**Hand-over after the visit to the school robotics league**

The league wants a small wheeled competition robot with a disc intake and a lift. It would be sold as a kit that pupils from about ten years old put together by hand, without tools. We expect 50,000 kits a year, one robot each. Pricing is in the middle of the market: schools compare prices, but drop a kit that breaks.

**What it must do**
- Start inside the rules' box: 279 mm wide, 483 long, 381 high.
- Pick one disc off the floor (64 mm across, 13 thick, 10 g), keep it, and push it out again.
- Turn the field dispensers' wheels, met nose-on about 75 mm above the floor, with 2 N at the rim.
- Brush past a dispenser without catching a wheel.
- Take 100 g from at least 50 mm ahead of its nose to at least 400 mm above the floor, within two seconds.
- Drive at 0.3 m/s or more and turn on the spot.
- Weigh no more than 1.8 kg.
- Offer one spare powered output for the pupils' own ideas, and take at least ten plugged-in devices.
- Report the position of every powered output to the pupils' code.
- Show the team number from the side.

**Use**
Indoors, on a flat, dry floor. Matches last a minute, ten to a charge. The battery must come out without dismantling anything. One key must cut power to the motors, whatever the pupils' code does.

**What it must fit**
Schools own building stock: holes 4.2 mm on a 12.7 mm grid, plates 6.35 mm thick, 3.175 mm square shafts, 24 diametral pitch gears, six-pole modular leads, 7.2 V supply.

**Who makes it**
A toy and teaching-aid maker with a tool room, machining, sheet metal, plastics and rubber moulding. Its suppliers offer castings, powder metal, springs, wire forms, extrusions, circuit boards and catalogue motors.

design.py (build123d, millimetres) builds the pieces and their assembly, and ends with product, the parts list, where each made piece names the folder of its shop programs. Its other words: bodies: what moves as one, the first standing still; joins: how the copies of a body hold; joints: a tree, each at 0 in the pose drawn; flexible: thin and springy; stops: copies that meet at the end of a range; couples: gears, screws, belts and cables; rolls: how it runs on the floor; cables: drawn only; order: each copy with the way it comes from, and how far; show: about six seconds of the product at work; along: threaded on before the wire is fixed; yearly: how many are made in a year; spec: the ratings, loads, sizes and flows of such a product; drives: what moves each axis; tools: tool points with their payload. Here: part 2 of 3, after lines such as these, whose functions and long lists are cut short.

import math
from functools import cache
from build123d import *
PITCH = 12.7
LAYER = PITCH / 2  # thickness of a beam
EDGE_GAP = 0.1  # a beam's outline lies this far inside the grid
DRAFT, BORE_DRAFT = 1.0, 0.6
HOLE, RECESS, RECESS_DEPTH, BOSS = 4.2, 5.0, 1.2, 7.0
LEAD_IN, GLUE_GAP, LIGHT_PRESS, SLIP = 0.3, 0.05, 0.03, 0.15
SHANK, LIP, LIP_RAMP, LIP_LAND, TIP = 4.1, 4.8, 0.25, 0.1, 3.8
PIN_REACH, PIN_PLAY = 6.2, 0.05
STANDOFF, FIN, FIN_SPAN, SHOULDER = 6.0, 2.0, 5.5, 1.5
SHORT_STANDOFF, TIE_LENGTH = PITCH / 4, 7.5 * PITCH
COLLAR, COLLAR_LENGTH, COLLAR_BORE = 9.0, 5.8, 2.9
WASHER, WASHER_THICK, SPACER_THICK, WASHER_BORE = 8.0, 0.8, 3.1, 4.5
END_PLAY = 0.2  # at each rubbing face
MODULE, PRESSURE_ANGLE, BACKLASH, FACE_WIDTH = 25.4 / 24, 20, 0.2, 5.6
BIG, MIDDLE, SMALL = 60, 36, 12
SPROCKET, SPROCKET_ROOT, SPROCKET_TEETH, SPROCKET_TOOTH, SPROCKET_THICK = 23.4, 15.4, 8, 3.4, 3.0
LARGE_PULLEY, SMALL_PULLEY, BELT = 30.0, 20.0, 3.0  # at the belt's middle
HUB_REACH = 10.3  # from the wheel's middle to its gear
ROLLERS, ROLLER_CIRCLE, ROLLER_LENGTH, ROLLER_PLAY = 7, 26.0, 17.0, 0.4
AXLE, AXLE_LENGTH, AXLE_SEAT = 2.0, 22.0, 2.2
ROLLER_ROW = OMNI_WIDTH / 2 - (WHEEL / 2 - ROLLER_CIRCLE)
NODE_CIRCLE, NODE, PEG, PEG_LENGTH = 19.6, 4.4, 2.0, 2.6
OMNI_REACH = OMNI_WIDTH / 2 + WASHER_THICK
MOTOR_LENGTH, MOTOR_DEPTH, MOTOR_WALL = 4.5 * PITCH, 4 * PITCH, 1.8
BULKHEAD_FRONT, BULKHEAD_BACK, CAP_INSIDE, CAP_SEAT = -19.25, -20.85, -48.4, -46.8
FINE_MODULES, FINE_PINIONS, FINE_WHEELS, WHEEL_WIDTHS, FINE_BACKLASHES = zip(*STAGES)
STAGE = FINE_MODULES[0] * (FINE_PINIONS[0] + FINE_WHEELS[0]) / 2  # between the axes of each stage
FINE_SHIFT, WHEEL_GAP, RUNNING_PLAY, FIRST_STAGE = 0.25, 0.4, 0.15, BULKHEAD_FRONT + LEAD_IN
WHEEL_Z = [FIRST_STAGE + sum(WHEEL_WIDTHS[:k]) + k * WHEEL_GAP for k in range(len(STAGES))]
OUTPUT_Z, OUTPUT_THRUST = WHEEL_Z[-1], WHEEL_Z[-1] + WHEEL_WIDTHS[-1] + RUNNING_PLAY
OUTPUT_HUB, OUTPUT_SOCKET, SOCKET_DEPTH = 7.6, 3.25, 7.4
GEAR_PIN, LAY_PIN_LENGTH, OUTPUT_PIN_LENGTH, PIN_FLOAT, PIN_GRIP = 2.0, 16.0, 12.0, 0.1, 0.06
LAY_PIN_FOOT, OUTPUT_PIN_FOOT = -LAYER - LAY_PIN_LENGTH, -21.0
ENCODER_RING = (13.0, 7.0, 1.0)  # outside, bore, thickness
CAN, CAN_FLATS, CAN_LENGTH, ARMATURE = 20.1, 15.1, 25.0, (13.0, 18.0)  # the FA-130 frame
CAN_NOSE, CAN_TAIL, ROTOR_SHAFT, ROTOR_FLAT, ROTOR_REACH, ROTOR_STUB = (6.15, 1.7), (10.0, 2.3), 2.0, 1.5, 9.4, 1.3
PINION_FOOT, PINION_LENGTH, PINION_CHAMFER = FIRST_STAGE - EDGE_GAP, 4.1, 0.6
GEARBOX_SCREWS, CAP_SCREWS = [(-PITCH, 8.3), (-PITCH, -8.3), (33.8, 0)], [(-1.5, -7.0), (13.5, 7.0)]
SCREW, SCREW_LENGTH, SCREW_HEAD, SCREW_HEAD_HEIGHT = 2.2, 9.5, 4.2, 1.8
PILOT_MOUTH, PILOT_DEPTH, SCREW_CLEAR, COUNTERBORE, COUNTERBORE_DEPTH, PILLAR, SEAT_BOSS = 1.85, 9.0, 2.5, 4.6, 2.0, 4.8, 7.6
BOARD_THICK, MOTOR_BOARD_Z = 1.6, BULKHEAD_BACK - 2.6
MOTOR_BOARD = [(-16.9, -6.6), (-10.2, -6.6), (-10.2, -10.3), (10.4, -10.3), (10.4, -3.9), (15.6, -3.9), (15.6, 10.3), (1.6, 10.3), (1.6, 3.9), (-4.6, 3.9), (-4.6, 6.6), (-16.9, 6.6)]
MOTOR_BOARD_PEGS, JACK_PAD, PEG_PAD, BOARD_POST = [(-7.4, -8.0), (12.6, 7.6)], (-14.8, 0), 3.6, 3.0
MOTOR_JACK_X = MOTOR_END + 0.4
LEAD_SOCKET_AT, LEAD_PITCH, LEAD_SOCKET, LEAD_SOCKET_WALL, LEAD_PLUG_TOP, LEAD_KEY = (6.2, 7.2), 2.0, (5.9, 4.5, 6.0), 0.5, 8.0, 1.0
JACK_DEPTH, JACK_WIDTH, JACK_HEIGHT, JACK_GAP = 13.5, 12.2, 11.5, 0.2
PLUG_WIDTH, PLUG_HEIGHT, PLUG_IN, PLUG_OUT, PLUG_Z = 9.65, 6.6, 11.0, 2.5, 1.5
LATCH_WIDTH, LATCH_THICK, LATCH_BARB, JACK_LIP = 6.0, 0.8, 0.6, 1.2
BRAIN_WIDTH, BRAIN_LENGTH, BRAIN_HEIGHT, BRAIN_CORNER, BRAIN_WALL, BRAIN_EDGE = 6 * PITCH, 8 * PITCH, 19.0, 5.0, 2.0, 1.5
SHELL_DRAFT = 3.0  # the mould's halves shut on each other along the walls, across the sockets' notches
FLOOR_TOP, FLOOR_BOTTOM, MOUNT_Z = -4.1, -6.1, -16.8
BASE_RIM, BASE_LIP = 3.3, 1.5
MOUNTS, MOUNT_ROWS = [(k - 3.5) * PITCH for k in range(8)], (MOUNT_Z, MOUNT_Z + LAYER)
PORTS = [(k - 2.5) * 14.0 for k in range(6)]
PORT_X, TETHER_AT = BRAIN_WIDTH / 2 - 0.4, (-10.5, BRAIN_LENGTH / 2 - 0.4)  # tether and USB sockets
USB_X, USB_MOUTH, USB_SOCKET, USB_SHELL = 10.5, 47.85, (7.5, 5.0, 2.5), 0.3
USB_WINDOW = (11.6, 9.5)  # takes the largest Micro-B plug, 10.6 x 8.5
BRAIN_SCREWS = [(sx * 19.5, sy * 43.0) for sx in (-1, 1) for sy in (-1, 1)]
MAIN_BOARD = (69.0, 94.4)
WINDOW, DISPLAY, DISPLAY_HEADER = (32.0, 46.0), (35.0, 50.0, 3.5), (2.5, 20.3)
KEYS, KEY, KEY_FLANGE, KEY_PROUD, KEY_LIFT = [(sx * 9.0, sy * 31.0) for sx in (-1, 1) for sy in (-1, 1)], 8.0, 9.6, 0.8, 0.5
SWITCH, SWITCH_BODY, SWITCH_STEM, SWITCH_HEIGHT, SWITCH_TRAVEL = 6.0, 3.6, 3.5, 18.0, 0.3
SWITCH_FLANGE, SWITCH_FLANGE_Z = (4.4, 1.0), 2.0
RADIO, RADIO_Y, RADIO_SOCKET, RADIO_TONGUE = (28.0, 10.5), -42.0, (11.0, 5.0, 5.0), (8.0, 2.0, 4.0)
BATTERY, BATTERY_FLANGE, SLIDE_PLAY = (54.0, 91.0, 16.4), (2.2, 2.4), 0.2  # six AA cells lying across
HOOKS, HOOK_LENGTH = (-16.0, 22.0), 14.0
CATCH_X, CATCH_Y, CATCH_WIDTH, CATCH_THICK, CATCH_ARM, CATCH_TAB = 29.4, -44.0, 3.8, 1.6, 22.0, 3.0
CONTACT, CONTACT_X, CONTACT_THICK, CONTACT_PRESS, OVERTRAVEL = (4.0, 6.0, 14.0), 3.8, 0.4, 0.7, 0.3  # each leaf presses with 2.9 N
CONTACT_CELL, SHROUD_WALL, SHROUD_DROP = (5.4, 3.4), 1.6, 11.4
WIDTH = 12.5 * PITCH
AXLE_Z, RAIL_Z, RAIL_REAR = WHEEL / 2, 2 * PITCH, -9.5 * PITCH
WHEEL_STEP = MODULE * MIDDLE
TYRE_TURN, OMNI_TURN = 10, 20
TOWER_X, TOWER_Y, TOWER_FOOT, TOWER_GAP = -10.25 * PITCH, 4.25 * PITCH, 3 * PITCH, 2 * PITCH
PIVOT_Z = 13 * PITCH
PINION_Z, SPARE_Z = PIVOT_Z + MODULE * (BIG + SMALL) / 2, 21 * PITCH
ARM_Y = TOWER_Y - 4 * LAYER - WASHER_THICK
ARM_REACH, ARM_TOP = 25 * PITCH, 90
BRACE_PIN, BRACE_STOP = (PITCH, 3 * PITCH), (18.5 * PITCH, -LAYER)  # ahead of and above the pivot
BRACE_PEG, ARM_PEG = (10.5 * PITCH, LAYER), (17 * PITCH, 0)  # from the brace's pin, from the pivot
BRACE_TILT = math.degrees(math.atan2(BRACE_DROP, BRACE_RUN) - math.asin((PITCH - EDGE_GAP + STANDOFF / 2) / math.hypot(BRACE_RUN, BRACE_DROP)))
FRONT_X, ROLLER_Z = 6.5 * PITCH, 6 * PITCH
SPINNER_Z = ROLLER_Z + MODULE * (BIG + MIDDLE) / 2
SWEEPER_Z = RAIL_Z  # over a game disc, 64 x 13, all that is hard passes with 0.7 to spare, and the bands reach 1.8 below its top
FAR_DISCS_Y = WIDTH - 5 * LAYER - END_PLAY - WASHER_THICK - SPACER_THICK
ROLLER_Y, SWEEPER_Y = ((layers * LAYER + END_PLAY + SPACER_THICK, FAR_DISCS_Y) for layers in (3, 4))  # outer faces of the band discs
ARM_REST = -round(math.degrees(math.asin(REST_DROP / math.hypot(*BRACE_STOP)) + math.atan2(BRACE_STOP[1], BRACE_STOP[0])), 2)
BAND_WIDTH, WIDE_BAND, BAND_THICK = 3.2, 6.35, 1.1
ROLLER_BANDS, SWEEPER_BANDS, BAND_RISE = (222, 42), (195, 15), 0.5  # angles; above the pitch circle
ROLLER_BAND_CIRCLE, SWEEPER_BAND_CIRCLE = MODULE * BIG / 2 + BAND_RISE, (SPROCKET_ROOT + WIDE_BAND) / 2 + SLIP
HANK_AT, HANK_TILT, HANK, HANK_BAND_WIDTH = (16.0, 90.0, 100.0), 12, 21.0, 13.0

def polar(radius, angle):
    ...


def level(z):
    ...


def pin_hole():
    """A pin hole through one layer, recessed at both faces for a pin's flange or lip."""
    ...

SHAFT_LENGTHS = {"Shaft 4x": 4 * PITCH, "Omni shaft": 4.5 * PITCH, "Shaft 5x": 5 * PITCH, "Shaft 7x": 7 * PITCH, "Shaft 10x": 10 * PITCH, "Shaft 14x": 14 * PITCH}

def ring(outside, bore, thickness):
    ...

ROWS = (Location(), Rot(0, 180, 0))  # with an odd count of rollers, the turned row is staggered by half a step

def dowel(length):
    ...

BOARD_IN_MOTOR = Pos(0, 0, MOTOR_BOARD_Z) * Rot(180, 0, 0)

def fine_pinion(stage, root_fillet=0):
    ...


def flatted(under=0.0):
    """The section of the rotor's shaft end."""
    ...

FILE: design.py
def make_motor_pinion():
    """The flat carries the torque, and the teeth's chamfered ends find the first wheel; the pinion is so long that the third wheel keeps it in mesh if it should slide."""
    end = FINE_MODULES[0] * (FINE_PINIONS[0] / 2 + 1 + FINE_SHIFT) - PINION_CHAMFER
    with BuildPart() as pinion:
        extrude(fine_pinion(0), amount=PINION_LENGTH)
        Cone(end + PINION_LENGTH, end, PINION_LENGTH, align=(Align.CENTER, Align.CENTER, Align.MIN), mode=Mode.INTERSECT)
        extrude(flatted(LIGHT_PRESS), amount=PINION_LENGTH, mode=Mode.SUBTRACT)
    return pinion.part


def make_motor_can():
    """The fixed part of the bare motor: its front face is z = 0, its flats face x."""
    with BuildPart() as can:
        with BuildSketch():
            Circle(CAN / 2)
            Rectangle(CAN_FLATS, CAN, mode=Mode.INTERSECT)
        extrude(amount=-CAN_LENGTH)
        Cylinder(CAN_NOSE[0] / 2, CAN_NOSE[1], align=(Align.CENTER, Align.CENTER, Align.MIN))
        with Locations((0, 0, -CAN_LENGTH)):
            Cylinder(CAN_TAIL[0] / 2, CAN_TAIL[1], align=(Align.CENTER, Align.CENTER, Align.MAX))
        Cylinder((ROTOR_SHAFT + PIN_PLAY) / 2, 2 * (CAN_LENGTH + CAN_TAIL[1]), mode=Mode.SUBTRACT)
        with Locations((0, 0, -CAN_LENGTH / 2)):
            Cylinder(ARMATURE[0] / 2 + 0.3, ARMATURE[1] + 0.6, mode=Mode.SUBTRACT)
    return can.part


def make_motor_rotor():
    with BuildPart() as rotor:
        with BuildSketch(level(PINION_FOOT - BULKHEAD_BACK)):
            Circle(ROTOR_SHAFT / 2)
        extrude(amount=BULKHEAD_BACK - PINION_FOOT - CAN_LENGTH - CAN_TAIL[1] - ROTOR_STUB)
        extrude(flatted(), amount=ROTOR_REACH)
        with Locations((0, 0, -CAN_LENGTH / 2)):
            Cylinder(ARMATURE[0] / 2, ARMATURE[1])
    return rotor.part


def make_lay_pin():
    return dowel(LAY_PIN_LENGTH)


def make_output_pin():
    return dowel(OUTPUT_PIN_LENGTH)


def make_encoder_ring():
    return ring(*ENCODER_RING)


def make_motor_board():
    with BuildPart() as board:
        with BuildSketch() as outline:
            Polygon(*MOTOR_BOARD, align=None)
            fillet(outline.vertices(), 1.0)
            with Locations(*MOTOR_BOARD_PEGS):
                Circle(PEG / 2, mode=Mode.SUBTRACT)
        extrude(amount=BOARD_THICK)
    return board.part


def lead_key(gap):
    """The section of the bare motor's plug: a rib on one side runs in the socket's slot."""
    with BuildSketch() as section:
        Rectangle(*[size - 2 * (LEAD_SOCKET_WALL + gap) for size in LEAD_SOCKET[:2]])
        Rectangle(LEAD_KEY - 2 * gap, LEAD_SOCKET[1] / 2, align=(Align.CENTER, Align.MAX))
    return section.sketch


def make_lead_socket():
    with BuildPart() as socket:
        Box(*LEAD_SOCKET, align=(Align.CENTER, Align.CENTER, Align.MIN))
        extrude(Pos(0, 0, BOARD_THICK) * lead_key(0), amount=LEAD_SOCKET[2], mode=Mode.SUBTRACT)
    return socket.part


def make_lead_plug():
    """Drawn in its socket's frame."""
    with BuildPart() as plug:
        extrude(Pos(0, 0, BOARD_THICK) * lead_key(-LIGHT_PRESS / 2), amount=LEAD_SOCKET[2] - BOARD_THICK)
        with Locations((0, 0, LEAD_SOCKET[2])):
            Box(*LEAD_SOCKET[:2], LEAD_PLUG_TOP - LEAD_SOCKET[2], align=(Align.CENTER, Align.CENTER, Align.MIN))
    return plug.part


def tapping_screw():
    with BuildPart() as screw:
        with BuildSketch(Plane.XZ):
            Polygon((0, -SCREW_LENGTH), (0.2, -SCREW_LENGTH), (SCREW / 2, 0.8 * SCREW - SCREW_LENGTH), (SCREW / 2, 0), (SCREW_HEAD / 2, 0), (SCREW_HEAD / 2, 1.05),
                    (1.4, SCREW_HEAD_HEIGHT), (0, SCREW_HEAD_HEIGHT), align=None)
        revolve(axis=Axis.Z)
    return screw.part


def make_case_screw():
    return tapping_screw()


def make_controller_screw():
    return tapping_screw()


def make_jack():
    latch_z = PLUG_Z + PLUG_HEIGHT
    with BuildPart() as jack:
        Box(JACK_DEPTH, JACK_WIDTH, JACK_HEIGHT, align=(Align.MAX, Align.CENTER, Align.MIN))
        with Locations((0, 0, PLUG_Z - PIN_PLAY)):
            Box(PLUG_IN, PLUG_WIDTH + 2 * PIN_PLAY, PLUG_HEIGHT + 2 * PIN_PLAY, align=(Align.MAX, Align.CENTER, Align.MIN), mode=Mode.SUBTRACT)
        with Locations((0, 0, latch_z)):
            Box(PLUG_IN, LATCH_WIDTH + JACK_GAP, 2 * LATCH_THICK + PIN_PLAY, align=(Align.MAX, Align.CENTER, Align.MIN), mode=Mode.SUBTRACT)
            with Locations((-JACK_LIP, 0)):
                Box(PLUG_IN - JACK_LIP, LATCH_WIDTH + JACK_GAP, 2 * LATCH_THICK + LATCH_BARB + JACK_GAP, align=(Align.MAX, Align.CENTER, Align.MIN), mode=Mode.SUBTRACT)
    return jack.part


def make_plug():
    """Drawn in the jack's frame; the latch springs from the nose and catches behind the jack's lip."""
    root, under = PLUG_Z + PLUG_HEIGHT, PLUG_Z + PLUG_HEIGHT + LATCH_THICK
    over, catch = under + LATCH_THICK, -JACK_LIP - PIN_PLAY
    with BuildPart() as plug:
        with Locations((-PLUG_IN, 0, PLUG_Z)):
            Box(PLUG_IN + PLUG_OUT, PLUG_WIDTH, PLUG_HEIGHT, align=(Align.MIN, Align.CENTER, Align.MIN))
        with BuildSketch(Plane.XZ):
            Polygon((-PLUG_IN, root), (1.5 - PLUG_IN, root), (1.5 - PLUG_IN, under), (PLUG_OUT, under), (PLUG_OUT, over), (catch, over), (catch, over + LATCH_BARB), (catch - 3, over), (1 - PLUG_IN, over), align=None)
        extrude(amount=LATCH_WIDTH / 2, both=True)
    return plug.part


# ---------------------------------------------------------------- controller

CEILING = BRAIN_HEIGHT - BRAIN_WALL
FLOOR = (FLOOR_TOP + FLOOR_BOTTOM) / 2
BATTERY_TOP = FLOOR_BOTTOM - SLIDE_PLAY
BATTERY_END = BATTERY[1] - BRAIN_LENGTH / 2
HOOK_TOP = BATTERY_TOP - BATTERY_FLANGE[1]
HOOK_INSIDE = BATTERY[0] / 2 + SLIDE_PLAY
JACKS = [Pos(s * PORT_X, y) * Rot(0, 0, 90 - 90 * s) for s in (1, -1) for y in PORTS] + [Pos(*TETHER_AT) * Rot(0, 0, 90)]


def brain_outline(inset=0.0):
    with BuildSketch() as outline:
        RectangleRounded(BRAIN_WIDTH - 2 * inset, BRAIN_LENGTH - 2 * inset, BRAIN_CORNER - inset)
    return outline.sketch


@cache
def brain_skin():
    with BuildPart() as skin:
        extrude(brain_outline(), amount=BRAIN_HEIGHT, taper=SHELL_DRAFT)
        fillet(skin.edges().group_by(Axis.Z)[-1], BRAIN_EDGE)
    return skin.part


def make_controller_shell():
    """Windows for display, keys and radio on top; a notch from the rim for each socket."""
    with BuildPart() as shell:
        add(brain_skin())
        extrude(brain_outline(BRAIN_WALL), amount=CEILING, taper=SHELL_DRAFT, mode=Mode.SUBTRACT)
        with BuildSketch(level(CEILING)):
            with Locations(*BRAIN_SCREWS):
                Circle(PILLAR / 2 + 0.3)
        extrude(amount=-CEILING, taper=BORE_DRAFT)
        ceiling = shell.faces().filter_by(Plane.XY).sort_by(Axis.Z)[-2]
        fillet(ceiling.edges(), BRAIN_WALL / 2)
        with BuildSketch():
            with Locations(*BRAIN_SCREWS):
                Circle(PILOT_MOUTH / 2)
        extrude(amount=CEILING - 1, taper=BORE_DRAFT, mode=Mode.SUBTRACT)
        with BuildSketch(level(CEILING)):
            RectangleRounded(*WINDOW, 1.0)
            with Locations(*KEYS):
                Circle(KEY / 2 + SLIDE_PLAY)
            with Locations((0, RADIO_Y)):
                RectangleRounded(RADIO[0] + 2 * SLIDE_PLAY, RADIO[1] + 2 * SLIDE_PLAY, 2.0)
        extrude(amount=BRAIN_WALL, both=True, mode=Mode.SUBTRACT)
        with BuildSketch():
            with Locations(*JACKS):
                Rectangle(3 * BRAIN_WALL, JACK_WIDTH + 3 * JACK_GAP)
        extrude(amount=JACK_HEIGHT + JACK_GAP, taper=BORE_DRAFT, mode=Mode.SUBTRACT)
        with BuildSketch():
            with Locations((USB_X, BRAIN_LENGTH / 2)):
                Rectangle(USB_WINDOW[0], 3 * BRAIN_WALL)
        extrude(amount=(USB_SOCKET[2] + USB_WINDOW[1]) / 2, taper=DRAFT, mode=Mode.SUBTRACT)
    return shell.part


def hook_windows():
    """The floor is open over each battery hook, so that the mould can form the hook's top."""
    with BuildPart() as windows:
        with BuildSketch(level(HOOK_TOP)):
            with Locations(*[(s * (HOOK_INSIDE + BATTERY_FLANGE[0] / 2), y) for s in (-1, 1) for y in HOOKS]):
                Rectangle(BATTERY_FLANGE[0], HOOK_LENGTH)
        extrude(amount=FLOOR_TOP - HOOK_TOP, taper=-DRAFT)
    return windows.part


def make_controller_base():
    """A tray for the board, with two rows of pin holes along each side and four hooks that carry the battery."""
    skirt, boss_length = MOUNT_Z - BOSS / 2, LAYER - RECESS_DEPTH
    with BuildPart() as base:
        extrude(Pos(0, 0, FLOOR) * brain_outline(), amount=-FLOOR, taper=BORE_DRAFT)
        extrude(Pos(0, 0, FLOOR) * brain_outline(), amount=FLOOR_BOTTOM - FLOOR)
        # A lip at the near end and the corners locates the shell
        with BuildSketch():
            add(brain_outline(BRAIN_WALL + EDGE_GAP))
            Rectangle(BRAIN_WIDTH, 2 * PORTS[-1] + JACK_WIDTH + 2, mode=Mode.SUBTRACT)
            Rectangle(2 * BRAIN_SCREWS[-1][0], BRAIN_LENGTH, align=(Align.CENTER, Align.MIN), mode=Mode.SUBTRACT)
        extrude(amount=BASE_LIP, taper=SHELL_DRAFT)
        extrude(Pos(0, 0, FLOOR_TOP) * brain_outline(BASE_RIM), amount=BASE_LIP - FLOOR_TOP, taper=-BORE_DRAFT, mode=Mode.SUBTRACT)
        with BuildPart(mode=Mode.PRIVATE) as side:
            with BuildSketch(level(FLOOR_BOTTOM)):
                with Locations((BRAIN_WIDTH / 2, 0)):
                    Rectangle(BRAIN_WALL, 2 * MOUNTS[-1], align=(Align.MAX, Align.CENTER))
                with Locations(*[(BRAIN_WIDTH / 2, y) for y in MOUNTS]):
                    Rectangle(boss_length, BOSS, align=(Align.MAX, Align.CENTER))
                add(brain_outline(), mode=Mode.INTERSECT)
            extrude(amount=skirt - FLOOR_BOTTOM, taper=BORE_DRAFT)
            with Locations(*[Pos(BRAIN_WIDTH / 2 - LAYER / 2, y, z) * Rot(0, 90, 0) for y in MOUNTS for z in MOUNT_ROWS]):
                add(pin_hole(), mode=Mode.SUBTRACT)
            with BuildSketch(level(FLOOR_BOTTOM)):
                with Locations(*[(HOOK_INSIDE, y) for y in HOOKS]):
                    Rectangle(BATTERY_FLANGE[0] + BRAIN_WALL, HOOK_LENGTH, align=(Align.MIN, Align.CENTER))
            extrude(amount=HOOK_TOP - BRAIN_WALL - FLOOR_BOTTOM, taper=DRAFT)
            mirror(about=Plane.YZ)
        add(side.part)
        add(hook_windows(), mode=Mode.SUBTRACT)
        with Locations(*[(x, y, FLOOR_BOTTOM) for x, y in BRAIN_SCREWS]):
            Cylinder(BOSS / 2, -BOARD_THICK - FLOOR_BOTTOM, align=(Align.CENTER, Align.CENTER, Align.MIN))
            Cylinder(COUNTERBORE / 2, 2 * (COUNTERBORE_DEPTH + SLIDE_PLAY), mode=Mode.SUBTRACT)
            Cylinder(SCREW_CLEAR / 2, 2 * LAYER, mode=Mode.SUBTRACT)
        # The lower half of the USB plug's window
        with BuildSketch():
            with Locations((USB_X, BRAIN_LENGTH / 2)):
                Rectangle(USB_WINDOW[0], 3 * BASE_RIM)
        extrude(amount=(USB_SOCKET[2] - USB_WINDOW[1]) / 2, taper=DRAFT, mode=Mode.SUBTRACT)
        # Each contact hangs in a cell of its own, open only toward the battery, above and below; the cells' walls stop the battery before it can crush the contacts
        with BuildSketch(level(FLOOR_BOTTOM)):
            with Locations((0, BATTERY_END + OVERTRAVEL)):
                Rectangle(2 * (CONTACT_X + SHROUD_WALL) + CONTACT_CELL[0], CONTACT_CELL[1] + SHROUD_WALL - OVERTRAVEL, align=(Align.CENTER, Align.MIN))
        extrude(amount=-SHROUD_DROP, taper=BORE_DRAFT)
        with BuildSketch(level(FLOOR_TOP)):
            with Locations(*[(s * CONTACT_X, BATTERY_END + CONTACT_CELL[1]) for s in (-1, 1)]):
                Rectangle(CONTACT_CELL[0], CONTACT_CELL[1] + 2 * CONTACT_PRESS, align=(Align.CENTER, Align.MAX))
        extrude(amount=FLOOR_BOTTOM - FLOOR_TOP - SHROUD_DROP, taper=-BORE_DRAFT, mode=Mode.SUBTRACT)
        # Windows for the battery's two catches
        with BuildSketch(level(FLOOR_BOTTOM)):
            with Locations(*[(s * CATCH_X, CATCH_Y) for s in (-1, 1)]):
                Rectangle(CATCH_WIDTH + 1, 4, align=(Align.CENTER, Align.MIN))
        extrude(amount=FLOOR_TOP - FLOOR_BOTTOM, mode=Mode.SUBTRACT)
    return base.part


def make_main_board():
    with BuildPart() as board:
        with BuildSketch():
            RectangleRounded(*MAIN_BOARD, 2.0)
            with Locations(*BRAIN_SCREWS):
                Circle(SCREW_CLEAR / 2, mode=Mode.SUBTRACT)
        extrude(amount=BOARD_THICK)
    return board.part


def make_key():
    """Rests on the stem of its switch; its flange keeps it under the shell."""
    with BuildPart() as key:
        with BuildSketch():
            Circle(KEY_FLANGE / 2)
        extrude(amount=-1.2)
        with BuildSketch():
            Circle(KEY / 2)
        extrude(amount=BRAIN_WALL + KEY_PROUD + KEY_LIFT, taper=DRAFT)
        fillet(key.edges().group_by(Axis.Z)[-1], 0.6)
        Cylinder((SWITCH_STEM + SLIP) / 2, 2 * (SWITCH_HEIGHT - CEILING + KEY_LIFT), mode=Mode.SUBTRACT)
    return key.part


def make_key_switch():
    with BuildPart() as switch:
        Box(SWITCH, SWITCH, SWITCH_BODY, align=(Align.CENTER, Align.CENTER, Align.MIN))
        with BuildSketch(level(SWITCH_FLANGE_Z + SWITCH_FLANGE[1])):
            Rectangle(SWITCH_FLANGE[0] + PIN_PLAY, SWITCH_FLANGE[0] + PIN_PLAY)
        extrude(amount=-SWITCH_FLANGE[1] - SWITCH_TRAVEL, mode=Mode.SUBTRACT)
        with Locations((0, 0, SWITCH_BODY)):
            Cylinder((SWITCH_STEM + PIN_PLAY) / 2, SWITCH_FLANGE_Z, mode=Mode.SUBTRACT)
    return switch.part


def make_switch_stem():
    with BuildPart() as stem:
        with BuildSketch(level(SWITCH_FLANGE_Z)):
            Rectangle(SWITCH_FLANGE[0], SWITCH_FLANGE[0])
        extrude(amount=SWITCH_FLANGE[1])
        with BuildSketch(level(SWITCH_FLANGE_Z)):
            Circle(SWITCH_STEM / 2)
        extrude(amount=SWITCH_HEIGHT - SWITCH_FLANGE_Z)
    return stem.part


def make_display():
    """A glass module on two pin headers; its lens stands in the shell's window."""
    with BuildPart() as display:
        with GridLocations(DISPLAY[0] - DISPLAY_HEADER[0], 0, 2, 1):
            Box(*DISPLAY_HEADER, CEILING - DISPLAY[2], align=(Align.CENTER, Align.CENTER, Align.MIN))
        with BuildSketch(level(CEILING - DISPLAY[2])):
            Rectangle(*DISPLAY[:2])
        extrude(amount=DISPLAY[2] - SLIDE_PLAY)
        with BuildSketch(level(CEILING - SLIDE_PLAY)):
            RectangleRounded(WINDOW[0] - 2 * SLIDE_PLAY, WINDOW[1] - 2 * SLIDE_PLAY, 1.0)
        extrude(amount=BRAIN_WALL - SLIDE_PLAY)
    return display.part


def make_usb_socket():
    """Micro-B; its mouth is at y = 0 and faces +y."""
    width, depth, height = USB_SOCKET
    with BuildPart() as socket:
        with BuildSketch(Plane.XZ) as section:
            RectangleRounded(width, height, 0.6, align=(Align.CENTER, Align.MIN))
        extrude(amount=depth)
        extrude(offset(section.sketch, amount=-USB_SHELL, mode=Mode.PRIVATE), amount=depth - SHOULDER, mode=Mode.SUBTRACT)
    return socket.part


def make_radio_socket():
    with BuildPart() as socket:
        Box(*RADIO_SOCKET, align=(Align.CENTER, Align.CENTER, Align.MIN))
        with Locations((0, 0, RADIO_SOCKET[2])):
            Box(RADIO_TONGUE[0], RADIO_TONGUE[1] - LIGHT_PRESS, RADIO_TONGUE[2], align=(Align.CENTER, Align.CENTER, Align.MAX), mode=Mode.SUBTRACT)
    return socket.part


def make_radio():
    with BuildPart() as radio:
        with BuildSketch(level(RADIO_SOCKET[2])):
            RectangleRounded(*RADIO, 2.0)
        extrude(amount=BRAIN_HEIGHT + KEY_PROUD - RADIO_SOCKET[2])
        fillet(radio.edges().group_by(Axis.Z)[-1], 0.6)
        with BuildSketch(level(BRAIN_HEIGHT + KEY_PROUD)):
            SlotOverall(RADIO[0] - 8, RADIO[1] - 6)
        extrude(amount=1.0)
        with Locations((0, 0, RADIO_SOCKET[2])):
            Box(*RADIO_TONGUE, align=(Align.CENTER, Align.CENTER, Align.MAX))
    return radio.part


def make_battery_contact():
    """A leaf that hangs from the board; its knee presses on the battery's end, y = 0."""
    width, foot, drop = CONTACT
    face = [(foot, -CONTACT_THICK), (foot / 4, -CONTACT_THICK), (foot / 4, -drop / 2), (CONTACT_THICK - CONTACT_PRESS, 2 - drop), (foot / 4, -drop)]
    back = [(y - CONTACT_THICK, z) for y, z in face[:1:-1]] + [(foot / 4 - CONTACT_THICK, 0), (foot, 0)]
    with BuildPart() as leaf:
        with BuildSketch(Plane.YZ):
            Polygon(*face, *back, align=None)
        extrude(amount=width / 2, both=True)
    return leaf.part


def make_battery():
    """Drawn in the controller's frame: a plain box for six AA cells, 14.5 x 50.5, with flanges for the hooks. A sprung catch lies beside it at each side,
    and one thumb bar across its end presses both down."""
    start, root = -BRAIN_LENGTH / 2, CATCH_ARM - BRAIN_LENGTH / 2
    bar, under, outside = start - CATCH_TAB - 0.5, BATTERY_TOP - CATCH_THICK, 2 * CATCH_X + CATCH_WIDTH
    with BuildPart() as pack:
        with BuildSketch(Plane.XZ.offset(-start)) as section:
            with Locations((0, BATTERY_TOP)):
                Rectangle(BATTERY[0], BATTERY[2], align=(Align.CENTER, Align.MAX))
            fillet(section.vertices().group_by(Axis.Y)[0], 2.0)
        extrude(amount=-BATTERY[1])
        with Locations((0, root, BATTERY_TOP)):
            Box(BATTERY[0] + 2 * BATTERY_FLANGE[0], BATTERY_END - root, BATTERY_FLANGE[1], align=(Align.CENTER, Align.MIN, Align.MAX))
            Box(outside, CATCH_TAB, BATTERY_FLANGE[1], align=(Align.CENTER, Align.MIN, Align.MAX))
        with BuildSketch(Plane.YZ.offset(-CATCH_X), Plane.YZ.offset(CATCH_X)):
            Polygon((bar, under), (root, under), (root, BATTERY_TOP), (CATCH_Y + 3, BATTERY_TOP),
                    (CATCH_Y + PIN_PLAY, FLOOR_BOTTOM + LATCH_BARB), (CATCH_Y + PIN_PLAY, BATTERY_TOP), (bar, BATTERY_TOP), align=None)
        extrude(amount=CATCH_WIDTH / 2, both=True)
        with Locations((0, bar, BATTERY_TOP)):
            Box(outside, CATCH_TAB, CATCH_THICK, align=(Align.CENTER, Align.MIN, Align.MAX))
    return pack.part


# ---------------------------------------------------------------- rubber bands, drawn stretched

ON_BRACE = Pos(*BRACE_PIN) * Rot(0, 0, -BRACE_TILT)  # in the arm's plane, from the pivot
BAND_FROM, BAND_TO = (ON_BRACE * Pos(*BRACE_PEG)).position, Vector(*ARM_PEG)


def stretched_band(faces, disc_thick, tooth, width):
    """Hooked round one tooth of each of two discs."""
    along = faces[1] - faces[0] - (LAYER - disc_thick)
    with BuildPart() as band:
        with BuildSketch():
            RectangleRounded(along + 2 * BAND_THICK, tooth + 2 * BAND_THICK, BAND_THICK + 0.3)
            RectangleRounded(along, tooth, 0.3, mode=Mode.SUBTRACT)
        extrude(amount=width / 2, both=True)
    return band.part


def make_roller_band():
    return stretched_band(ROLLER_Y, FACE_WIDTH, 2 * ROLLER_BAND_CIRCLE * math.sin(math.pi / BIG) - BAND_THICK, BAND_WIDTH)


def make_sweeper_band():
    return stretched_band(SWEEPER_Y, SPROCKET_THICK, SPROCKET_TOOTH, WIDE_BAND)


def make_sweeper_belt():
    """Round rubber, about the large pulley at the origin and the small one on -y."""
    distance, large, small = ROLLER_Z - SWEEPER_Z, LARGE_PULLEY / 2, SMALL_PULLEY / 2
    slant = math.degrees(math.asin((large - small) / distance))
    upper, lower = ([Vector(*polar(radius, angle)) + (0, y) for angle in (-slant, 180 + slant)] for radius, y in ((large, 0), (small, -distance)))
    with BuildPart() as belt:
        with BuildLine() as path:
            ThreePointArc(upper[0], (0, large), upper[1])
            Line(upper[1], lower[1])
            ThreePointArc(lower[1], (0, -distance - small), lower[0])
            Line(lower[0], upper[0])
        with BuildSketch(Plane(origin=path.wire() @ 0, z_dir=path.wire() % 0)):
            Circle(BELT / 2)
        sweep(path=path.wire())
    return belt.part


def make_brace_band():
    with BuildPart() as band:
        with BuildSketch():
            SlotCenterToCenter((BAND_TO - BAND_FROM).length, SHANK + 4 * BAND_THICK)
            SlotCenterToCenter((BAND_TO - BAND_FROM).length, SHANK, mode=Mode.SUBTRACT)
        extrude(amount=BAND_WIDTH / 2, both=True)
    return band.part


def make_cable_band():
    """Wound twice round the hank of spare cable."""
    return ring(HANK + 2 * BAND_THICK, HANK - SLIP, HANK_BAND_WIDTH)


# ---------------------------------------------------------------- where each copy lies, what holds it, and when it goes in

AHEAD, ASTERN, FAR, NEAR, UP, DOWN = (Vector(v) for v in ((1, 0, 0), (-1, 0, 0), (0, 1, 0), (0, -1, 0), (0, 0, 1), (0, 0, -1)))
THICKNESS = {"Washer": WASHER_THICK, "Spacer": SPACER_THICK, "Collar": COLLAR_LENGTH}
places, bodies, joins, joints, couples, drives, groups, leads = {}, {"frame": []}, [], [], [], [], [], []


def copy(piece, at, body="frame"):
    places.setdefault(piece, []).append(at)
    name = f"{piece}-{len(places[piece])}"
    bodies.setdefault(body, []).append(name)
    return name


def put(copies, way=None, travel=15):
    copies = [copies] if isinstance(copies, str) else copies
    return {"put": copies} if way is None else {"put": copies, "from": list(way), "travel": travel}


def group(name, steps):
    groups.append({"group": name, "steps": steps})
    return "@" + name


def placed(origin, along, normal):
    return Plane(origin=origin, x_dir=along, z_dir=normal).location


def way(at, local):
    """A direction of a placed frame, in the robot's."""
    return (at * Pos(local)).position - at.position


def on_axis(x, y, z, turn=0, outward=NEAR):
    """A place on a crosswise shaft; turn runs from ahead toward up."""
    ahead, up = polar(1, turn)
    return placed((x, y, z), (ahead, 0, up), outward)

def fasten(host, other, points, toward, kind="Pin", body="frame"):
    """Pins or standoffs that start at points on the host's face and reach toward the other piece."""
    across = UP if abs(toward.Z) < 0.5 else AHEAD
    pins = [copy(kind, placed(point, toward, across), body) for point in points]
    joins.extend([pin, piece, "snap"] for pin in pins for piece in (host, other) if piece)
    return pins


def attach(host, other, points, toward, kind="Pin", body="frame", unit=None, travel=15):
    """The two steps that push the pins into the host, and the other piece (or its unit) onto them."""
    return [put(fasten(host, other, points, toward, kind, body), toward), put(unit or other, toward, travel)]


def hinge(name, at, axis=NEAR, on="frame", **more):
    joints.append({"name": name, "type": "hinge", "on": on, "moves": name, "at": list(at), "axis": list(axis), **more})
    return name


def mesh(follower, driver):
    """Each is (joint, gear, teeth)."""
    couples.append({"follows": follower[0], "drive": driver[0], "ratio": -driver[2] / follower[2], "between": [follower[1], driver[1]]})


def meshing_turn(turn, teeth, other_teeth, bearing):
    """How a gear must be turned to mesh with one that stands at turn and sees it at bearing."""
    return bearing + 180 + 180 / other_teeth - (turn - bearing) * teeth / other_teeth


def thread_on(bar, body, x, y, z, turn, toward, pieces, steps, travel):
    """Threads pieces onto a shaft from the face at y; gives their names."""
    names = []
    y += toward.Y * END_PLAY
    for piece in pieces:
        thickness = THICKNESS.get(piece, LAYER)
        names.append(copy(piece, on_axis(x, y + toward.Y * thickness / 2, z, turn), body))
        steps.append(put(names[-1], toward, travel))
        if piece == "Collar":
            joins.append([names[-1], bar, "press"])
        y += toward.Y * thickness
    return names


# Smart motors
# The rated torque is for matches: it warms the can by 15 K a minute, and the bare motor's protector opens before the can passes 80 C
RATED, STALL, FREE_SPEED, MESH_YIELD = 0.2, 0.41, 720, 0.9  # N m, N m at the bridge's 1.2 A limit, degrees a second
mouths = {}


def smart_motor(name, at, turn, joint):
    """One motor, built aside: pins, gears and face from the front, then all else from the back. Its output belongs to the body of that joint.
    Gives the group, its face and the bare motor's two parts."""
    front, back = way(at, UP), way(at, DOWN)
    local_turn = (turn if front.Y < 0 else -turn) % 90
    body, face, cap = (copy(piece, at) for piece in ("Motor body", "Motor face", "Motor cap"))
    pins = [copy("Output pin", at * Pos(0, 0, OUTPUT_PIN_FOOT)), copy("Lay pin", at * Pos(STAGE, 0, LAY_PIN_FOOT))]
    output = copy("Output gear", at * Pos(0, 0, OUTPUT_Z) * Rot(0, 0, local_turn), joint)
    train, last, x = [output], (joint, output, FINE_WHEELS[-1]), 0
    for stage, next_x, wheel in ((2, STAGE, "Third gear"), (1, 0, "Second gear"), (0, STAGE, "First gear")):
        local_turn = meshing_turn(local_turn, last[2], FINE_PINIONS[stage + 1], 0 if next_x > x else 180)
        x, seat = next_x, at * Pos(next_x, 0, WHEEL_Z[stage]) * Rot(0, 0, local_turn)
        stage_joint = hinge(f"{name} gear {stage + 1}", seat.position)
        train.append(copy(wheel, seat, stage_joint))
        mesh((stage_joint, train[-1], FINE_PINIONS[stage + 1]), last)
        last = (stage_joint, train[-1], FINE_WHEELS[stage])
    encoder = copy("Encoder ring", seat * Pos(0, 0, ENCODER_RING[2] / 2), stage_joint)
    nose = at * Pos(2 * STAGE, 0, BULKHEAD_BACK)
    rotor_joint = hinge(f"{name} rotor", nose.position)
    rotor_turn = Rot(0, 0, meshing_turn(local_turn, last[2], FINE_PINIONS[0], 0))
    can, rotor = copy("Motor can", nose), copy("Motor rotor", nose * rotor_turn, rotor_joint)
    pinion = copy("Motor pinion", at * Pos(2 * STAGE, 0, PINION_FOOT) * rotor_turn, rotor_joint)
    mesh((rotor_joint, pinion, FINE_PINIONS[0]), last)
    board = copy("Motor board", at * BOARD_IN_MOTOR)
    mouths[name] = at * BOARD_IN_MOTOR * Pos(MOTOR_JACK_X, 0, BOARD_THICK) * Rot(0, 0, 180)
    jack = copy("Jack", mouths[name])
    on_socket = at * BOARD_IN_MOTOR * Pos(*LEAD_SOCKET_AT, BOARD_THICK)
    socket, plug = copy("Lead socket", on_socket), copy("Lead plug", on_socket)
    gearbox_screws = [copy("Case screw", at * Pos(x, y, BULKHEAD_BACK) * Rot(180, 0, 0)) for x, y in GEARBOX_SCREWS]
    cap_screws = [copy("Case screw", at * Pos(x, y, COUNTERBORE_DEPTH - MOTOR_DEPTH) * Rot(180, 0, 0)) for x, y in CAP_SCREWS]
    joins.extend([[encoder, train[-1], "glue"], [pinion, rotor, "press"], *[[pin, body, "press"] for pin in pins], [jack, board, "solder"], [socket, board, "solder"]])  # the board is shut in
    joins.append([plug, socket, "press"])  # the contacts grip it
    for side in (-1, 1):  # the bare motor's two leads
        start, tag = on_socket * Pos(-side * LEAD_PITCH / 2, 0, LEAD_PLUG_TOP), nose * Pos(-CAN_FLATS / 2, side * LEAD_PITCH, 2 - CAN_LENGTH)
        leads.append({"d": 0.9, "finish": "red rubber" if side > 0 else "black rubber", "through": [["frame", list(start.position), list(back)], ["frame", list(tag.position), list(way(at, AHEAD))]]})
    first_gear = group(f"{name} first gear", [put(train[-1]), put(encoder, back)])
    # The pinion is pressed on against the rotor's rear end; bare motor and board are plugged together and tried on the bench, and go in wired
    bare_motor = group(f"{name} bare motor", [put([can, rotor]), put(pinion, front)])
    electronics = group(f"{name} board", [put(board), put([jack, socket], back), put(plug, back)])
    steps = [put(body), put(pins, front, 25), put(first_gear, front, 20), *[put(wheel, front, 20) for wheel in train[-2::-1]], put(face, front, 20),
             put(gearbox_screws, back, 45), put(bare_motor, back, 45), put(electronics, back, 35), put(cap, back, 30), put(cap_screws, back)]
    return {"unit": group(name, steps), "face": face, "output": output, "jack": jack, "by": [can, rotor]}


def drive(joint, motor, ratio=1, meshes=0):
    gain = ratio * MESH_YIELD**meshes
    drives.append({"joint": joint, "by": motor["by"], "rated": round(RATED * gain, 2), "peak": round(STALL * gain, 2), "speed": round(FREE_SPEED / ratio), "brake": False})


# Wheels
def omni_wheel(side, at, outward):
    joint = hinge(f"{side} omni wheel", at.position)
    frame = copy("Omni frame", at, joint)
    steps, rollers = [put(frame)], []
    for row in ROWS:
        units = []
        for k in range(ROLLERS):
            seat = at * row * Rot(0, 0, k * 360 / ROLLERS) * Pos(ROLLER_CIRCLE, 0, ROLLER_ROW) * Rot(90, 0, 0)
            roller_joint = hinge(f"{side} omni roller {len(rollers) + 1}", seat.position, way(seat, UP), on=joint)
            axle = copy("Roller axle", seat * Pos(0, 0, -AXLE_LENGTH / 2), roller_joint)
            rollers.append(copy("Omni roller", seat, roller_joint))
            joins.append([rollers[-1], axle, "overmould"])
            units.append(group(roller_joint, [put(axle), put(rollers[-1], way(seat, UP), 25)]))
        cover = copy("Omni cover", at * row * Pos(0, 0, ROLLER_ROW), joint)
        joins.append([cover, frame, "glue"])
        steps += [*[put(unit, way(at * row, UP)) for unit in units], put(cover, way(at * row, UP))]
    return group(joint, steps), rollers


def tyred_wheel(side, at, outward):
    joint = hinge(f"{side} tyre", at.position)
    hub, tyre = copy("Hub", at, joint), copy("Tyre", at, joint)
    joins.append([tyre, hub, "press"])  # stretched on, 2 % under size
    return group(joint, [put(hub), put(tyre, outward, 25)]), [tyre]


# One side of the base. The far side is the near one's mirror image, but for a shorter wing
HIGH, LOW = RAIL_Z + LAYER, RAIL_Z - LAYER  # the rails' two rows of holes
POST_X = FRONT_X - LAYER
RAIL_STANDOFFS = [(x * PITCH, z) for x, z in ((-7, HIGH), (-7, LOW), (-1, LOW), (3, LOW))]
treads = []


def base_side(side, outward):
    inward = -outward
    y = lambda depth: depth if side == "near" else WIDTH - depth
    rail = lambda layer: placed((RAIL_REAR, y(layer * LAYER + LAYER / 2), RAIL_Z), AHEAD, NEAR)
    inner, outer = copy("Beam 2x18", rail(3)), copy("Beam 2x16", rail(0))
    skirt = copy("Beam 2x4", placed((0, y(4.5 * LAYER), LOW), AHEAD, NEAR))  # a side of the disc pocket
    upright = copy("Beam 2x10", placed((FRONT_X, y(2.5 * LAYER), PITCH), UP, NEAR))
    motor_turn = meshing_turn(TYRE_TURN, MIDDLE, MIDDLE, 180)
    motor_joint = hinge(f"{side} drive gear", (-WHEEL_STEP, y(0), AXLE_Z))
    motor = smart_motor(f"{side} drive motor", placed((-WHEEL_STEP, y(4 * LAYER), AXLE_Z), ASTERN, outward), motor_turn, motor_joint)
    steps = [put(inner), *attach(inner, motor["face"], [(-WHEEL_STEP + dx * LAYER, y(4 * LAYER), z) for dx, z in ((1, RAIL_Z), (-1, RAIL_Z), (2, HIGH), (-5, RAIL_Z))], inward, unit=motor["unit"]),
             *attach(inner, upright, [(FRONT_X + dx * LAYER, y(3 * LAYER), z) for dx in (-1, 1) for z in (LOW, HIGH)], outward),
             *attach(inner, skirt, [(x * PITCH, y(4 * LAYER), z) for x, z in ((0.5, RAIL_Z), (2, LOW), (2.5, RAIL_Z))], inward)]
    # joint, x, turn, shaft, its inner end
    axles = [(f"{side} tyre", 0, TYRE_TURN, "Shaft 4x", 4 * LAYER - 0.8), (motor_joint, -WHEEL_STEP, motor_turn, "Shaft 4x", 4 * LAYER + SOCKET_DEPTH - END_PLAY),
             (f"{side} omni wheel", -2 * WHEEL_STEP, OMNI_TURN, "Omni shaft", 4 * LAYER - 0.8)]
    bars = []
    for joint, x, turn, bar, end in axles:
        bars.append(copy(bar, on_axis(x, y(end), AXLE_Z, turn, outward), joint))
        wall = 2 * LAYER if x == 0 else LAYER
        collar = copy("Collar", on_axis(x, y(wall + END_PLAY + COLLAR_LENGTH / 2), AXLE_Z, turn), joint)
        joins.append([collar, bars[-1], "press"])
        steps += [put(bars[-1], outward, 20), put(collar, outward, 60)]
    raised = copy("Beam 2x8", placed((-1.5 * PITCH, y(1.5 * LAYER), RAIL_Z + PITCH), AHEAD, NEAR))
    steps += [*attach(upright, raised, [(POST_X, y(2 * LAYER), HIGH + PITCH)], outward, travel=60), put(fasten(raised, outer, [(x * PITCH, y(LAYER), HIGH) for x in (-1, 2, 5)], outward), outward)]
    # A connector on each face of the outer rail shares the tower's moment
    connectors = [copy("Corner connector", placed((RAIL_REAR, y(layer * LAYER), RAIL_Z), AHEAD, NEAR)) for layer in (-0.5, 1.5)]
    outer_unit = group(f"{side} outer rail", [put(outer), *attach(outer, connectors[1], [(RAIL_REAR + 3 * LAYER, y(LAYER), HIGH), (RAIL_REAR + PITCH, y(LAYER), RAIL_Z)], inward)])
    steps += attach(inner, outer, [(x, y(3 * LAYER), z) for x, z in RAIL_STANDOFFS], outward, "Standoff 1x", unit=outer_unit, travel=60)
    steps += attach(outer, connectors[0], [(RAIL_REAR + LAYER, y(0), HIGH), (RAIL_REAR + LAYER, y(0), LOW), (RAIL_REAR + 3 * LAYER, y(0), LOW)], outward)
    gears = [thread_on(bar, joint, x, y(0), AXLE_Z, turn, outward, ["Washer", "Gear 36"] + ["Collar"] * (joint == motor_joint), steps, 45)[1] for bar, (joint, x, turn, *_) in zip(bars, axles)]
    gear_face = -(END_PLAY + WASHER_THICK + LAYER)
    for k, build, reach in ((0, tyred_wheel, HUB_REACH), (2, omni_wheel, OMNI_REACH)):
        joint, x, turn = axles[k][:3]
        unit, tread = build(side, on_axis(x, y(gear_face - reach), AXLE_Z, turn, outward), outward)
        treads.append([joint, *tread])
        steps.append(put(unit, outward, 45))
        thread_on(bars[k], joint, x, y(gear_face - reach - LAYER / 2 + END_PLAY), AXLE_Z, turn, outward, ["Collar"], steps, 30)
    mesh((motor_joint, gears[1], MIDDLE), (axles[0][0], gears[0], MIDDLE))
    mesh((axles[2][0], gears[2], MIDDLE), (motor_joint, gears[1], MIDDLE))
    drive(axles[0][0], motor, meshes=1)
    return {"steps": steps, "skirt": skirt, "outer": outer, "upright": upright, "connectors": connectors, "motor": motor}


# The motors ramp the base's speed at 1.5 m/s2 at most, which keeps all four wheels down; in a crash the rails' noses meet the floor before anything that turns
near, far = base_side("near", NEAR), base_side("far", FAR)

# Front: each spinner shaft runs in an upright and in a short beam on standoffs; the near one's carries the motor
SPINNER_TURN = meshing_turn(0, MIDDLE, BIG, 90)
SPINNER_STANDOFFS = [(FRONT_X + dx * LAYER, SPINNER_Z + dz * LAYER) for dx, dz in ((-1, -1), (1, 1), (-1, 1), (1, -1))]
MOUNT_Y = 3 * LAYER + 2 * PITCH
for name in ("near spinner", "far spinner"):
    hinge(name, (FRONT_X, 2.5 * LAYER if name == "near spinner" else WIDTH - 2.5 * LAYER, SPINNER_Z))
hinge("intake", (FRONT_X, WIDTH / 2, ROLLER_Z))
intake_motor = smart_motor("intake motor", placed((FRONT_X, MOUNT_Y + LAYER, SPINNER_Z), AHEAD, NEAR), SPINNER_TURN, "near spinner")
near_bar = copy("Shaft 5x", on_axis(FRONT_X, MOUNT_Y + LAYER + SOCKET_DEPTH - END_PLAY - 0.6, SPINNER_Z, SPINNER_TURN), "near spinner")
mount = copy("Beam 2x4", placed((FRONT_X - PITCH, MOUNT_Y + LAYER / 2, SPINNER_Z), AHEAD, NEAR))
near["steps"].append(put(near_bar, NEAR, 70))
thread_on(near_bar, "near spinner", FRONT_X, 3 * LAYER, SPINNER_Z, SPINNER_TURN, FAR, ["Collar"], near["steps"], 45)
near["steps"] += [*attach(near["upright"], mount, [(x, 3 * LAYER, z) for x, z in SPINNER_STANDOFFS], FAR, "Standoff 2x", travel=20),
                  *attach(mount, intake_motor["face"], [(FRONT_X + dx * LAYER, MOUNT_Y + LAYER, SPINNER_Z + dz * LAYER) for dx in (3, 5) for dz in (-1, 1)], FAR, unit=intake_motor["unit"])]
far_bar = copy("Shaft 4x", on_axis(FRONT_X, WIDTH - 7 * LAYER, SPINNER_Z, SPINNER_TURN, FAR), "far spinner")
far_mount = copy("Beam 2x2", placed((FRONT_X - PITCH, WIDTH - 5.5 * LAYER, SPINNER_Z), AHEAD, NEAR))
far["steps"].append(put(far_bar, FAR, 60))
thread_on(far_bar, "far spinner", FRONT_X, WIDTH - 3 * LAYER, SPINNER_Z, SPINNER_TURN, NEAR, ["Collar"], far["steps"], 35)
far["steps"] += attach(far["upright"], far_mount, [(x, WIDTH - 3 * LAYER, z) for x, z in SPINNER_STANDOFFS[:2]], NEAR, "Standoff 1x", travel=20)

# The upper roller turns a dispenser's wheel. The sweeper under it, belted 30:20 at the far end, draws one game disc along the floor at 0.45 m/s
# into the pocket between the skirts, where it lies clear of the bands
SWEEPER_TURN = SWEEPER_BANDS[1]
hinge("sweeper", (FRONT_X, WIDTH / 2, SWEEPER_Z))
order = [put(group("near side", near["steps"]))]


def band_roller(body, bar, z, turn, wall, discs, faces, far_end):
    """A shaft with two discs, each held against the bands' pull by two collars. Gives the shaft, the discs and the pulley at its far end."""
    bar = copy(bar, on_axis(FRONT_X, (WIDTH - SHAFT_LENGTHS[bar]) / 2, z, turn, FAR), body)
    order.append(put(bar, FAR, 35))
    near_stack = thread_on(bar, body, FRONT_X, wall, z, turn, FAR, ["Spacer", discs[0], "Collar", "Collar"], order, 160)
    far_stack = thread_on(bar, body, FRONT_X, faces[1] - LAYER - 2 * COLLAR_LENGTH - END_PLAY, z, turn, FAR, ["Collar", "Collar", discs[1], "Spacer", *far_end], order, 75)
    return bar, (near_stack[1], far_stack[2]), far_stack[4]


_, sweeper_discs, small_pulley = band_roller("sweeper", "Shaft 10x", SWEEPER_Z, SWEEPER_TURN, 4 * LAYER, ("Band sprocket", "Band sprocket"), SWEEPER_Y, ["Small pulley", "Washer"])
roller_bar, roller_discs, large_pulley = band_roller("intake", "Shaft 14x", ROLLER_Z, 0, 3 * LAYER, ("Gear 60", "Roller disc"), ROLLER_Y, ["Large pulley", "Spacer", "Spacer", "Washer"])
belt = copy("Sweeper belt", on_axis(FRONT_X, FAR_DISCS_Y + SPACER_THICK + LAYER / 2, ROLLER_Z))
couples.append({"follows": "sweeper", "drive": "intake", "between": [small_pulley, large_pulley], "belt": belt})
order.append({"put": [belt], "in_place": "wound"})
TIES = [(0.5 * PITCH, PITCH), (1.5 * PITCH, RAIL_Z), (3.5 * PITCH, RAIL_Z)]  # they join the two sides; the low one is the pocket's back stop
order += attach(near["skirt"], far["skirt"], [(x, 5 * LAYER, z) for x, z in TIES], FAR, "Tie standoff", unit=group("far side", far["steps"]), travel=100)

# Tower: two beams on standoffs, with the arm's gears between them
TOWER_IN, TOWER_OUT = TOWER_Y + LAYER, TOWER_Y + LAYER + TOWER_GAP
TOWER_TOP, TOWER_BACK = TOWER_FOOT + 16 * PITCH, TOWER_OUT + LAYER
PINION_TURN = meshing_turn(0, BIG, SMALL, 90)
# Without power the gearing's friction keeps the empty arm where it is. Each program first drives it down onto its rest at a quarter of the current, and zeroes the encoder there
hinge("arm", (TOWER_X, TOWER_IN, PIVOT_Z), range=[ARM_REST, ARM_TOP])
hinge("arm pinion", (TOWER_X, TOWER_IN, PINION_Z))
hinge("spare output", (TOWER_X, TOWER_IN, SPARE_Z))
near_tower = copy("Beam 2x16", placed((TOWER_X, TOWER_Y + LAYER / 2, TOWER_FOOT), UP, NEAR))
far_tower = copy("Beam 2x14", placed((TOWER_X, TOWER_OUT + LAYER / 2, TOWER_FOOT), UP, NEAR))
tower_cap = copy("Beam 2x2", placed((TOWER_X, TOWER_Y - LAYER / 2, TOWER_TOP), DOWN, NEAR))
arm_motor = smart_motor("arm motor", placed((TOWER_X, TOWER_BACK, PINION_Z), DOWN, NEAR), PINION_TURN, "arm pinion")
spare_motor = smart_motor("spare motor", placed((TOWER_X, TOWER_IN, SPARE_Z), DOWN, NEAR), 0, "spare output")  # plugged in, its socket empty
pivot_bar = copy("Shaft 7x", on_axis(TOWER_X, TOWER_BACK - 0.8, PIVOT_Z), "arm")
pinion_bar = copy("Shaft 4x", on_axis(TOWER_X, TOWER_BACK + SOCKET_DEPTH - END_PLAY, PINION_Z, PINION_TURN), "arm pinion")
tower = [put(near_tower), put(pivot_bar, FAR, 70), put(pinion_bar, FAR, 20)]
# Three gears and three lock plates share the shaft's torque
arm_gears = thread_on(pivot_bar, "arm", TOWER_X, TOWER_IN, PIVOT_Z, 0, FAR, ["Gear 60"] * 3 + ["Collar"], tower, 40)
arm_pinions = thread_on(pinion_bar, "arm pinion", TOWER_X, TOWER_IN, PINION_Z, PINION_TURN, FAR, ["Gear 12"] * 3 + ["Collar"], tower, 45)
thread_on(pinion_bar, "arm pinion", TOWER_X, TOWER_Y, PINION_Z, PINION_TURN, NEAR, ["Collar"], tower, 15)
mesh(("arm pinion", arm_pinions[1], SMALL), ("arm", arm_gears[1], BIG))
drive("arm", arm_motor, BIG / SMALL, 1)
drive("spare output", spare_motor)
tower += [*attach(near_tower, far_tower, [(TOWER_X + dx * LAYER, TOWER_IN, z * PITCH) for dx, z in ((-1, 3.5), (1, 6.5), (-1, 7.5), (0, 10))], FAR, "Standoff 2x", travel=20),
          *attach(far_tower, arm_motor["face"], [(TOWER_X + dx * LAYER, TOWER_BACK, PINION_Z + dz * LAYER) for dx in (-1, 1) for dz in (1, -5)], FAR, unit=arm_motor["unit"]),
          *attach(near_tower, spare_motor["face"], [(TOWER_X + dx * LAYER, TOWER_IN, TOWER_TOP - LAYER) for dx in (-1, 1)], FAR, unit=spare_motor["unit"]),
          *attach(near_tower, tower_cap, [(TOWER_X + dx * LAYER, TOWER_Y, TOWER_TOP - 3 * LAYER) for dx in (-1, 1)], NEAR)]

# Rear wall: a cross beam and four posts; two of them carry the tower on connectors
WALL = RAIL_REAR - LAYER  # the cross beam's rear face
CONNECTOR_Z = (TOWER_FOOT + PITCH, TOWER_FOOT + 5 * PITCH)


def post(piece, x, y, foot):
    """An upright beam that faces ahead; x is its rear face, y its middle."""
    return copy(piece, placed((x + LAYER / 2, y, foot), UP, AHEAD))


cross_beam = copy("Beam 2x14", placed((WALL + LAYER / 2, WIDTH / 2 - 7 * PITCH, RAIL_Z), FAR, AHEAD))
joins += [[connector, cross_beam, "snap"] for side in (near, far) for connector in side["connectors"]]
wall, tower_pins, tower_posts = [put(cross_beam)], [], []
for beam_of_tower, face, outward in ((near_tower, TOWER_Y, NEAR), (far_tower, TOWER_BACK, FAR)):
    middle = face + outward.Y * PITCH
    tower_posts.append(post("Beam 2x8", WALL - LAYER, middle, PITCH))
    wall += attach(cross_beam, tower_posts[-1], [(WALL, middle - LAYER, LOW), (WALL, middle + LAYER, HIGH), (WALL, middle, RAIL_Z)], ASTERN)
    for z in CONNECTOR_Z:
        connector = copy("Corner connector", placed((WALL + LAYER / 2, face, z), outward, AHEAD))
        joins.append([connector, beam_of_tower, "snap"])
        tower.append(put(connector, outward))
        tower_pins += fasten(tower_posts[-1], connector, [(WALL, middle - LAYER, z - LAYER), (WALL, middle + LAYER, z + LAYER)], AHEAD)
EDGE_POST_Y, BUMPER_Y = TOWER_Y - 3 * PITCH, TOWER_BACK + 2 * PITCH
edge_post = post("Beam 2x8", WALL - LAYER, EDGE_POST_Y, PITCH)
filler_post = post("Beam 2x5", WALL, EDGE_POST_Y, TOWER_FOOT)
bumper = post("Beam 2x6", WALL - 2 * LAYER, BUMPER_Y, PITCH)
wall += [*attach(cross_beam, edge_post, [(WALL, EDGE_POST_Y + dy * LAYER, z) for dy, z in ((1, LOW), (1, HIGH), (0, RAIL_Z))], ASTERN),
         *attach(edge_post, filler_post, [(WALL, EDGE_POST_Y + dy * LAYER, z * PITCH) for dy, z in ((-1, 3.5), (1, 4.5), (-1, 7.5), (1, 7.5))], AHEAD),
         *attach(tower_posts[1], bumper, [(WALL - LAYER, BUMPER_Y - LAYER, z * PITCH) for z in (1.5, 3.5, 5.5)], ASTERN),
         put(tower_pins, AHEAD), put(group("tower", tower), AHEAD, 40)]

# Controller
BRAIN_X, BRAIN_MOUNT_Z = RAIL_REAR + SHORT_STANDOFF + BRAIN_WIDTH / 2, 5.5 * PITCH  # its battery slides out over the omni wheel
BRAIN = Pos(BRAIN_X, EDGE_POST_Y - PITCH + BRAIN_LENGTH / 2, BRAIN_MOUNT_Z - MOUNT_Z)
base, shell, battery = (copy(piece, BRAIN) for piece in ("Controller base", "Controller shell", "Battery"))
main_board = copy("Main board", BRAIN * Pos(0, 0, -BOARD_THICK))
ports = [copy("Jack", BRAIN * at) for at in JACKS]
switches, stems, keys = [], [], []
for name, at in zip(("stop key", "up key", "start key", "down key"), KEYS):
    switches.append(copy("Key switch", BRAIN * Pos(*at)))
    stems.append(copy("Switch stem", BRAIN * Pos(*at), name))
    keys.append(copy("Key", BRAIN * Pos(*at, CEILING - KEY_LIFT), name))
    joints.append({"name": name, "type": "slide", "on": "frame", "moves": name, "at": list((BRAIN * Pos(*at)).position), "axis": list(DOWN), "range": [0, SWITCH_TRAVEL], "holds_by": [stems[-1], switches[-1]]})
display, usb = copy("Display", BRAIN), copy("USB socket", BRAIN * Pos(USB_X, USB_MOUTH))
contacts = [copy("Battery contact", BRAIN * Pos(x, BATTERY_END, -BOARD_THICK)) for x in (-CONTACT_X, CONTACT_X)]
radio_socket, radio = (copy(piece, BRAIN * Pos(0, RADIO_Y)) for piece in ("Radio socket", "Radio"))
brain_screws = [copy("Controller screw", BRAIN * Pos(x, y, FLOOR_BOTTOM + COUNTERBORE_DEPTH + SLIDE_PLAY) * Rot(180, 0, 0)) for x, y in BRAIN_SCREWS]
joins += [*[[part, main_board, "solder"] for part in (*ports, *switches, display, *contacts, radio_socket, usb)], *[[key, stem, "rests"] for key, stem in zip(keys, stems)], [battery, base, "snap"]]
joins.append([radio, radio_socket, "press"])  # the socket's spring contacts grip it
populated = group("main board", [put(main_board), put([*ports, radio_socket, usb], UP), *[put(list(switch), UP) for switch in zip(switches, stems)], put(display, UP, 25), put(contacts, DOWN), put(keys, UP)])
controller = group("controller", [put(base), put(populated, UP, 25), put(shell, UP, 25), put(brain_screws, DOWN)])

# It hangs on short standoffs from three fillers; under a knock, the post at its front side meets the drive motor
brain_pins = fasten(filler_post, base, [(RAIL_REAR, EDGE_POST_Y + dy * LAYER, BRAIN_MOUNT_Z) for dy in (-1, 1)], AHEAD, "Short standoff")
for tower_post, middle, columns in zip(tower_posts, (TOWER_Y - PITCH, TOWER_BACK + PITCH), ((-1, 1), (-1,))):
    filler = post("Beam 2x2", WALL, middle, BRAIN_MOUNT_Z - LAYER)
    wall += attach(tower_post, filler, [(WALL, middle + dy * LAYER, BRAIN_MOUNT_Z + PITCH) for dy in (-1, 1)], AHEAD)
    brain_pins += fasten(filler, base, [(RAIL_REAR, middle + dy * LAYER, BRAIN_MOUNT_Z) for dy in columns], AHEAD, "Short standoff")
BRAIN_FRONT = BRAIN_X + BRAIN_WIDTH / 2
front_post = post("Beam 2x3", BRAIN_FRONT, EDGE_POST_Y, AXLE_Z + PITCH)
wall += [put(brain_pins, AHEAD), put(controller, AHEAD), *attach(base, front_post, [(BRAIN_FRONT, EDGE_POST_Y + dy * LAYER, BRAIN_MOUNT_Z + LAYER) for dy in (-1, 1)], AHEAD)]
order.append(put(group("rear wall", wall), ASTERN, 110))


# Arm: three lock plates, long beam, tip, number plate, and a brace that hangs on one pin of a riser.
def on_arm(x, layer, z=0):
    """A point ahead of and above the pivot, so many layers in from the long beam's outer face."""
    return TOWER_X + x, ARM_Y + layer * LAYER, PIVOT_Z + z


long_beam = copy("Beam 2x20", placed(on_arm(-PITCH, 0.5), AHEAD, NEAR), "arm")
lock_plates = [copy("Lock plate", placed(on_arm(-PITCH, layer), AHEAD, NEAR), "arm") for layer in (-0.5, -1.5, -2.5)]
tip = copy("Beam 2x10", placed(on_arm(ARM_REACH - 10 * PITCH, -0.5), AHEAD, NEAR), "arm")
number_plate = copy("Number plate", placed(on_arm(9.5 * PITCH, -0.5, -LAYER), AHEAD, NEAR), "arm")
riser = copy("Beam 2x4", placed(on_arm(BRACE_PIN[0] + LAYER, 1.5, -LAYER), UP, NEAR), "arm")
riser_plate = copy("Beam 2x2", placed(on_arm(BRACE_PIN[0] - LAYER, 0.5, BRACE_PIN[1] - LAYER), AHEAD, NEAR), "arm")
brace = copy("Beam 2x20", placed(on_arm(0, 2.5), AHEAD, NEAR) * ON_BRACE * Pos(-PITCH, 0), "arm")
rest = fasten(long_beam, None, [on_arm(BRACE_STOP[0], 1, BRACE_STOP[1])], FAR, "Standoff 1x", "arm")
arm = [put(long_beam),
       *[step for k, (host, plate) in enumerate(zip([long_beam, *lock_plates], lock_plates))
         for step in attach(host, plate, [on_arm(s * LAYER, -k, (-1) ** k * s * LAYER) for s in (-1, 1)], NEAR, body="arm")],
       *attach(long_beam, tip, [on_arm(x * PITCH, 0, dz * LAYER) for x, dz in ((15.5, 1), (15.5, -1), (17.5, -1), (18.5, 1))], NEAR, body="arm"),
       *attach(long_beam, number_plate, [on_arm(x * PITCH, 0, LAYER) for x in (6.5, 12.5)], NEAR, body="arm"),
       *attach(long_beam, riser, [on_arm(x * LAYER, 1, z * LAYER) for x, z in ((2, 0), (4, 0), (3, 1))], FAR, body="arm"),
       *attach(riser, riser_plate, [on_arm(x * PITCH, 1, z * PITCH) for x, z in ((1, 2), (2, 2), (2, 3))], NEAR, body="arm"),
       put(rest, FAR)]
pegs = fasten(long_beam, None, [on_arm(BAND_TO.X, 1, BAND_TO.Y)], FAR, body="arm") + fasten(brace, None, [on_arm(BAND_FROM.X, 2, BAND_FROM.Y)], NEAR, body="arm")
band_middle, band_run = (BAND_FROM + BAND_TO) / 2, BAND_TO - BAND_FROM
brace_band = copy("Brace band", placed(on_arm(band_middle.X, 1.5, band_middle.Y), (band_run.X, 0, band_run.Y), NEAR), "arm")
joins += [[brace_band, peg, "tie"] for peg in pegs]  # hooked on and held by their stretch
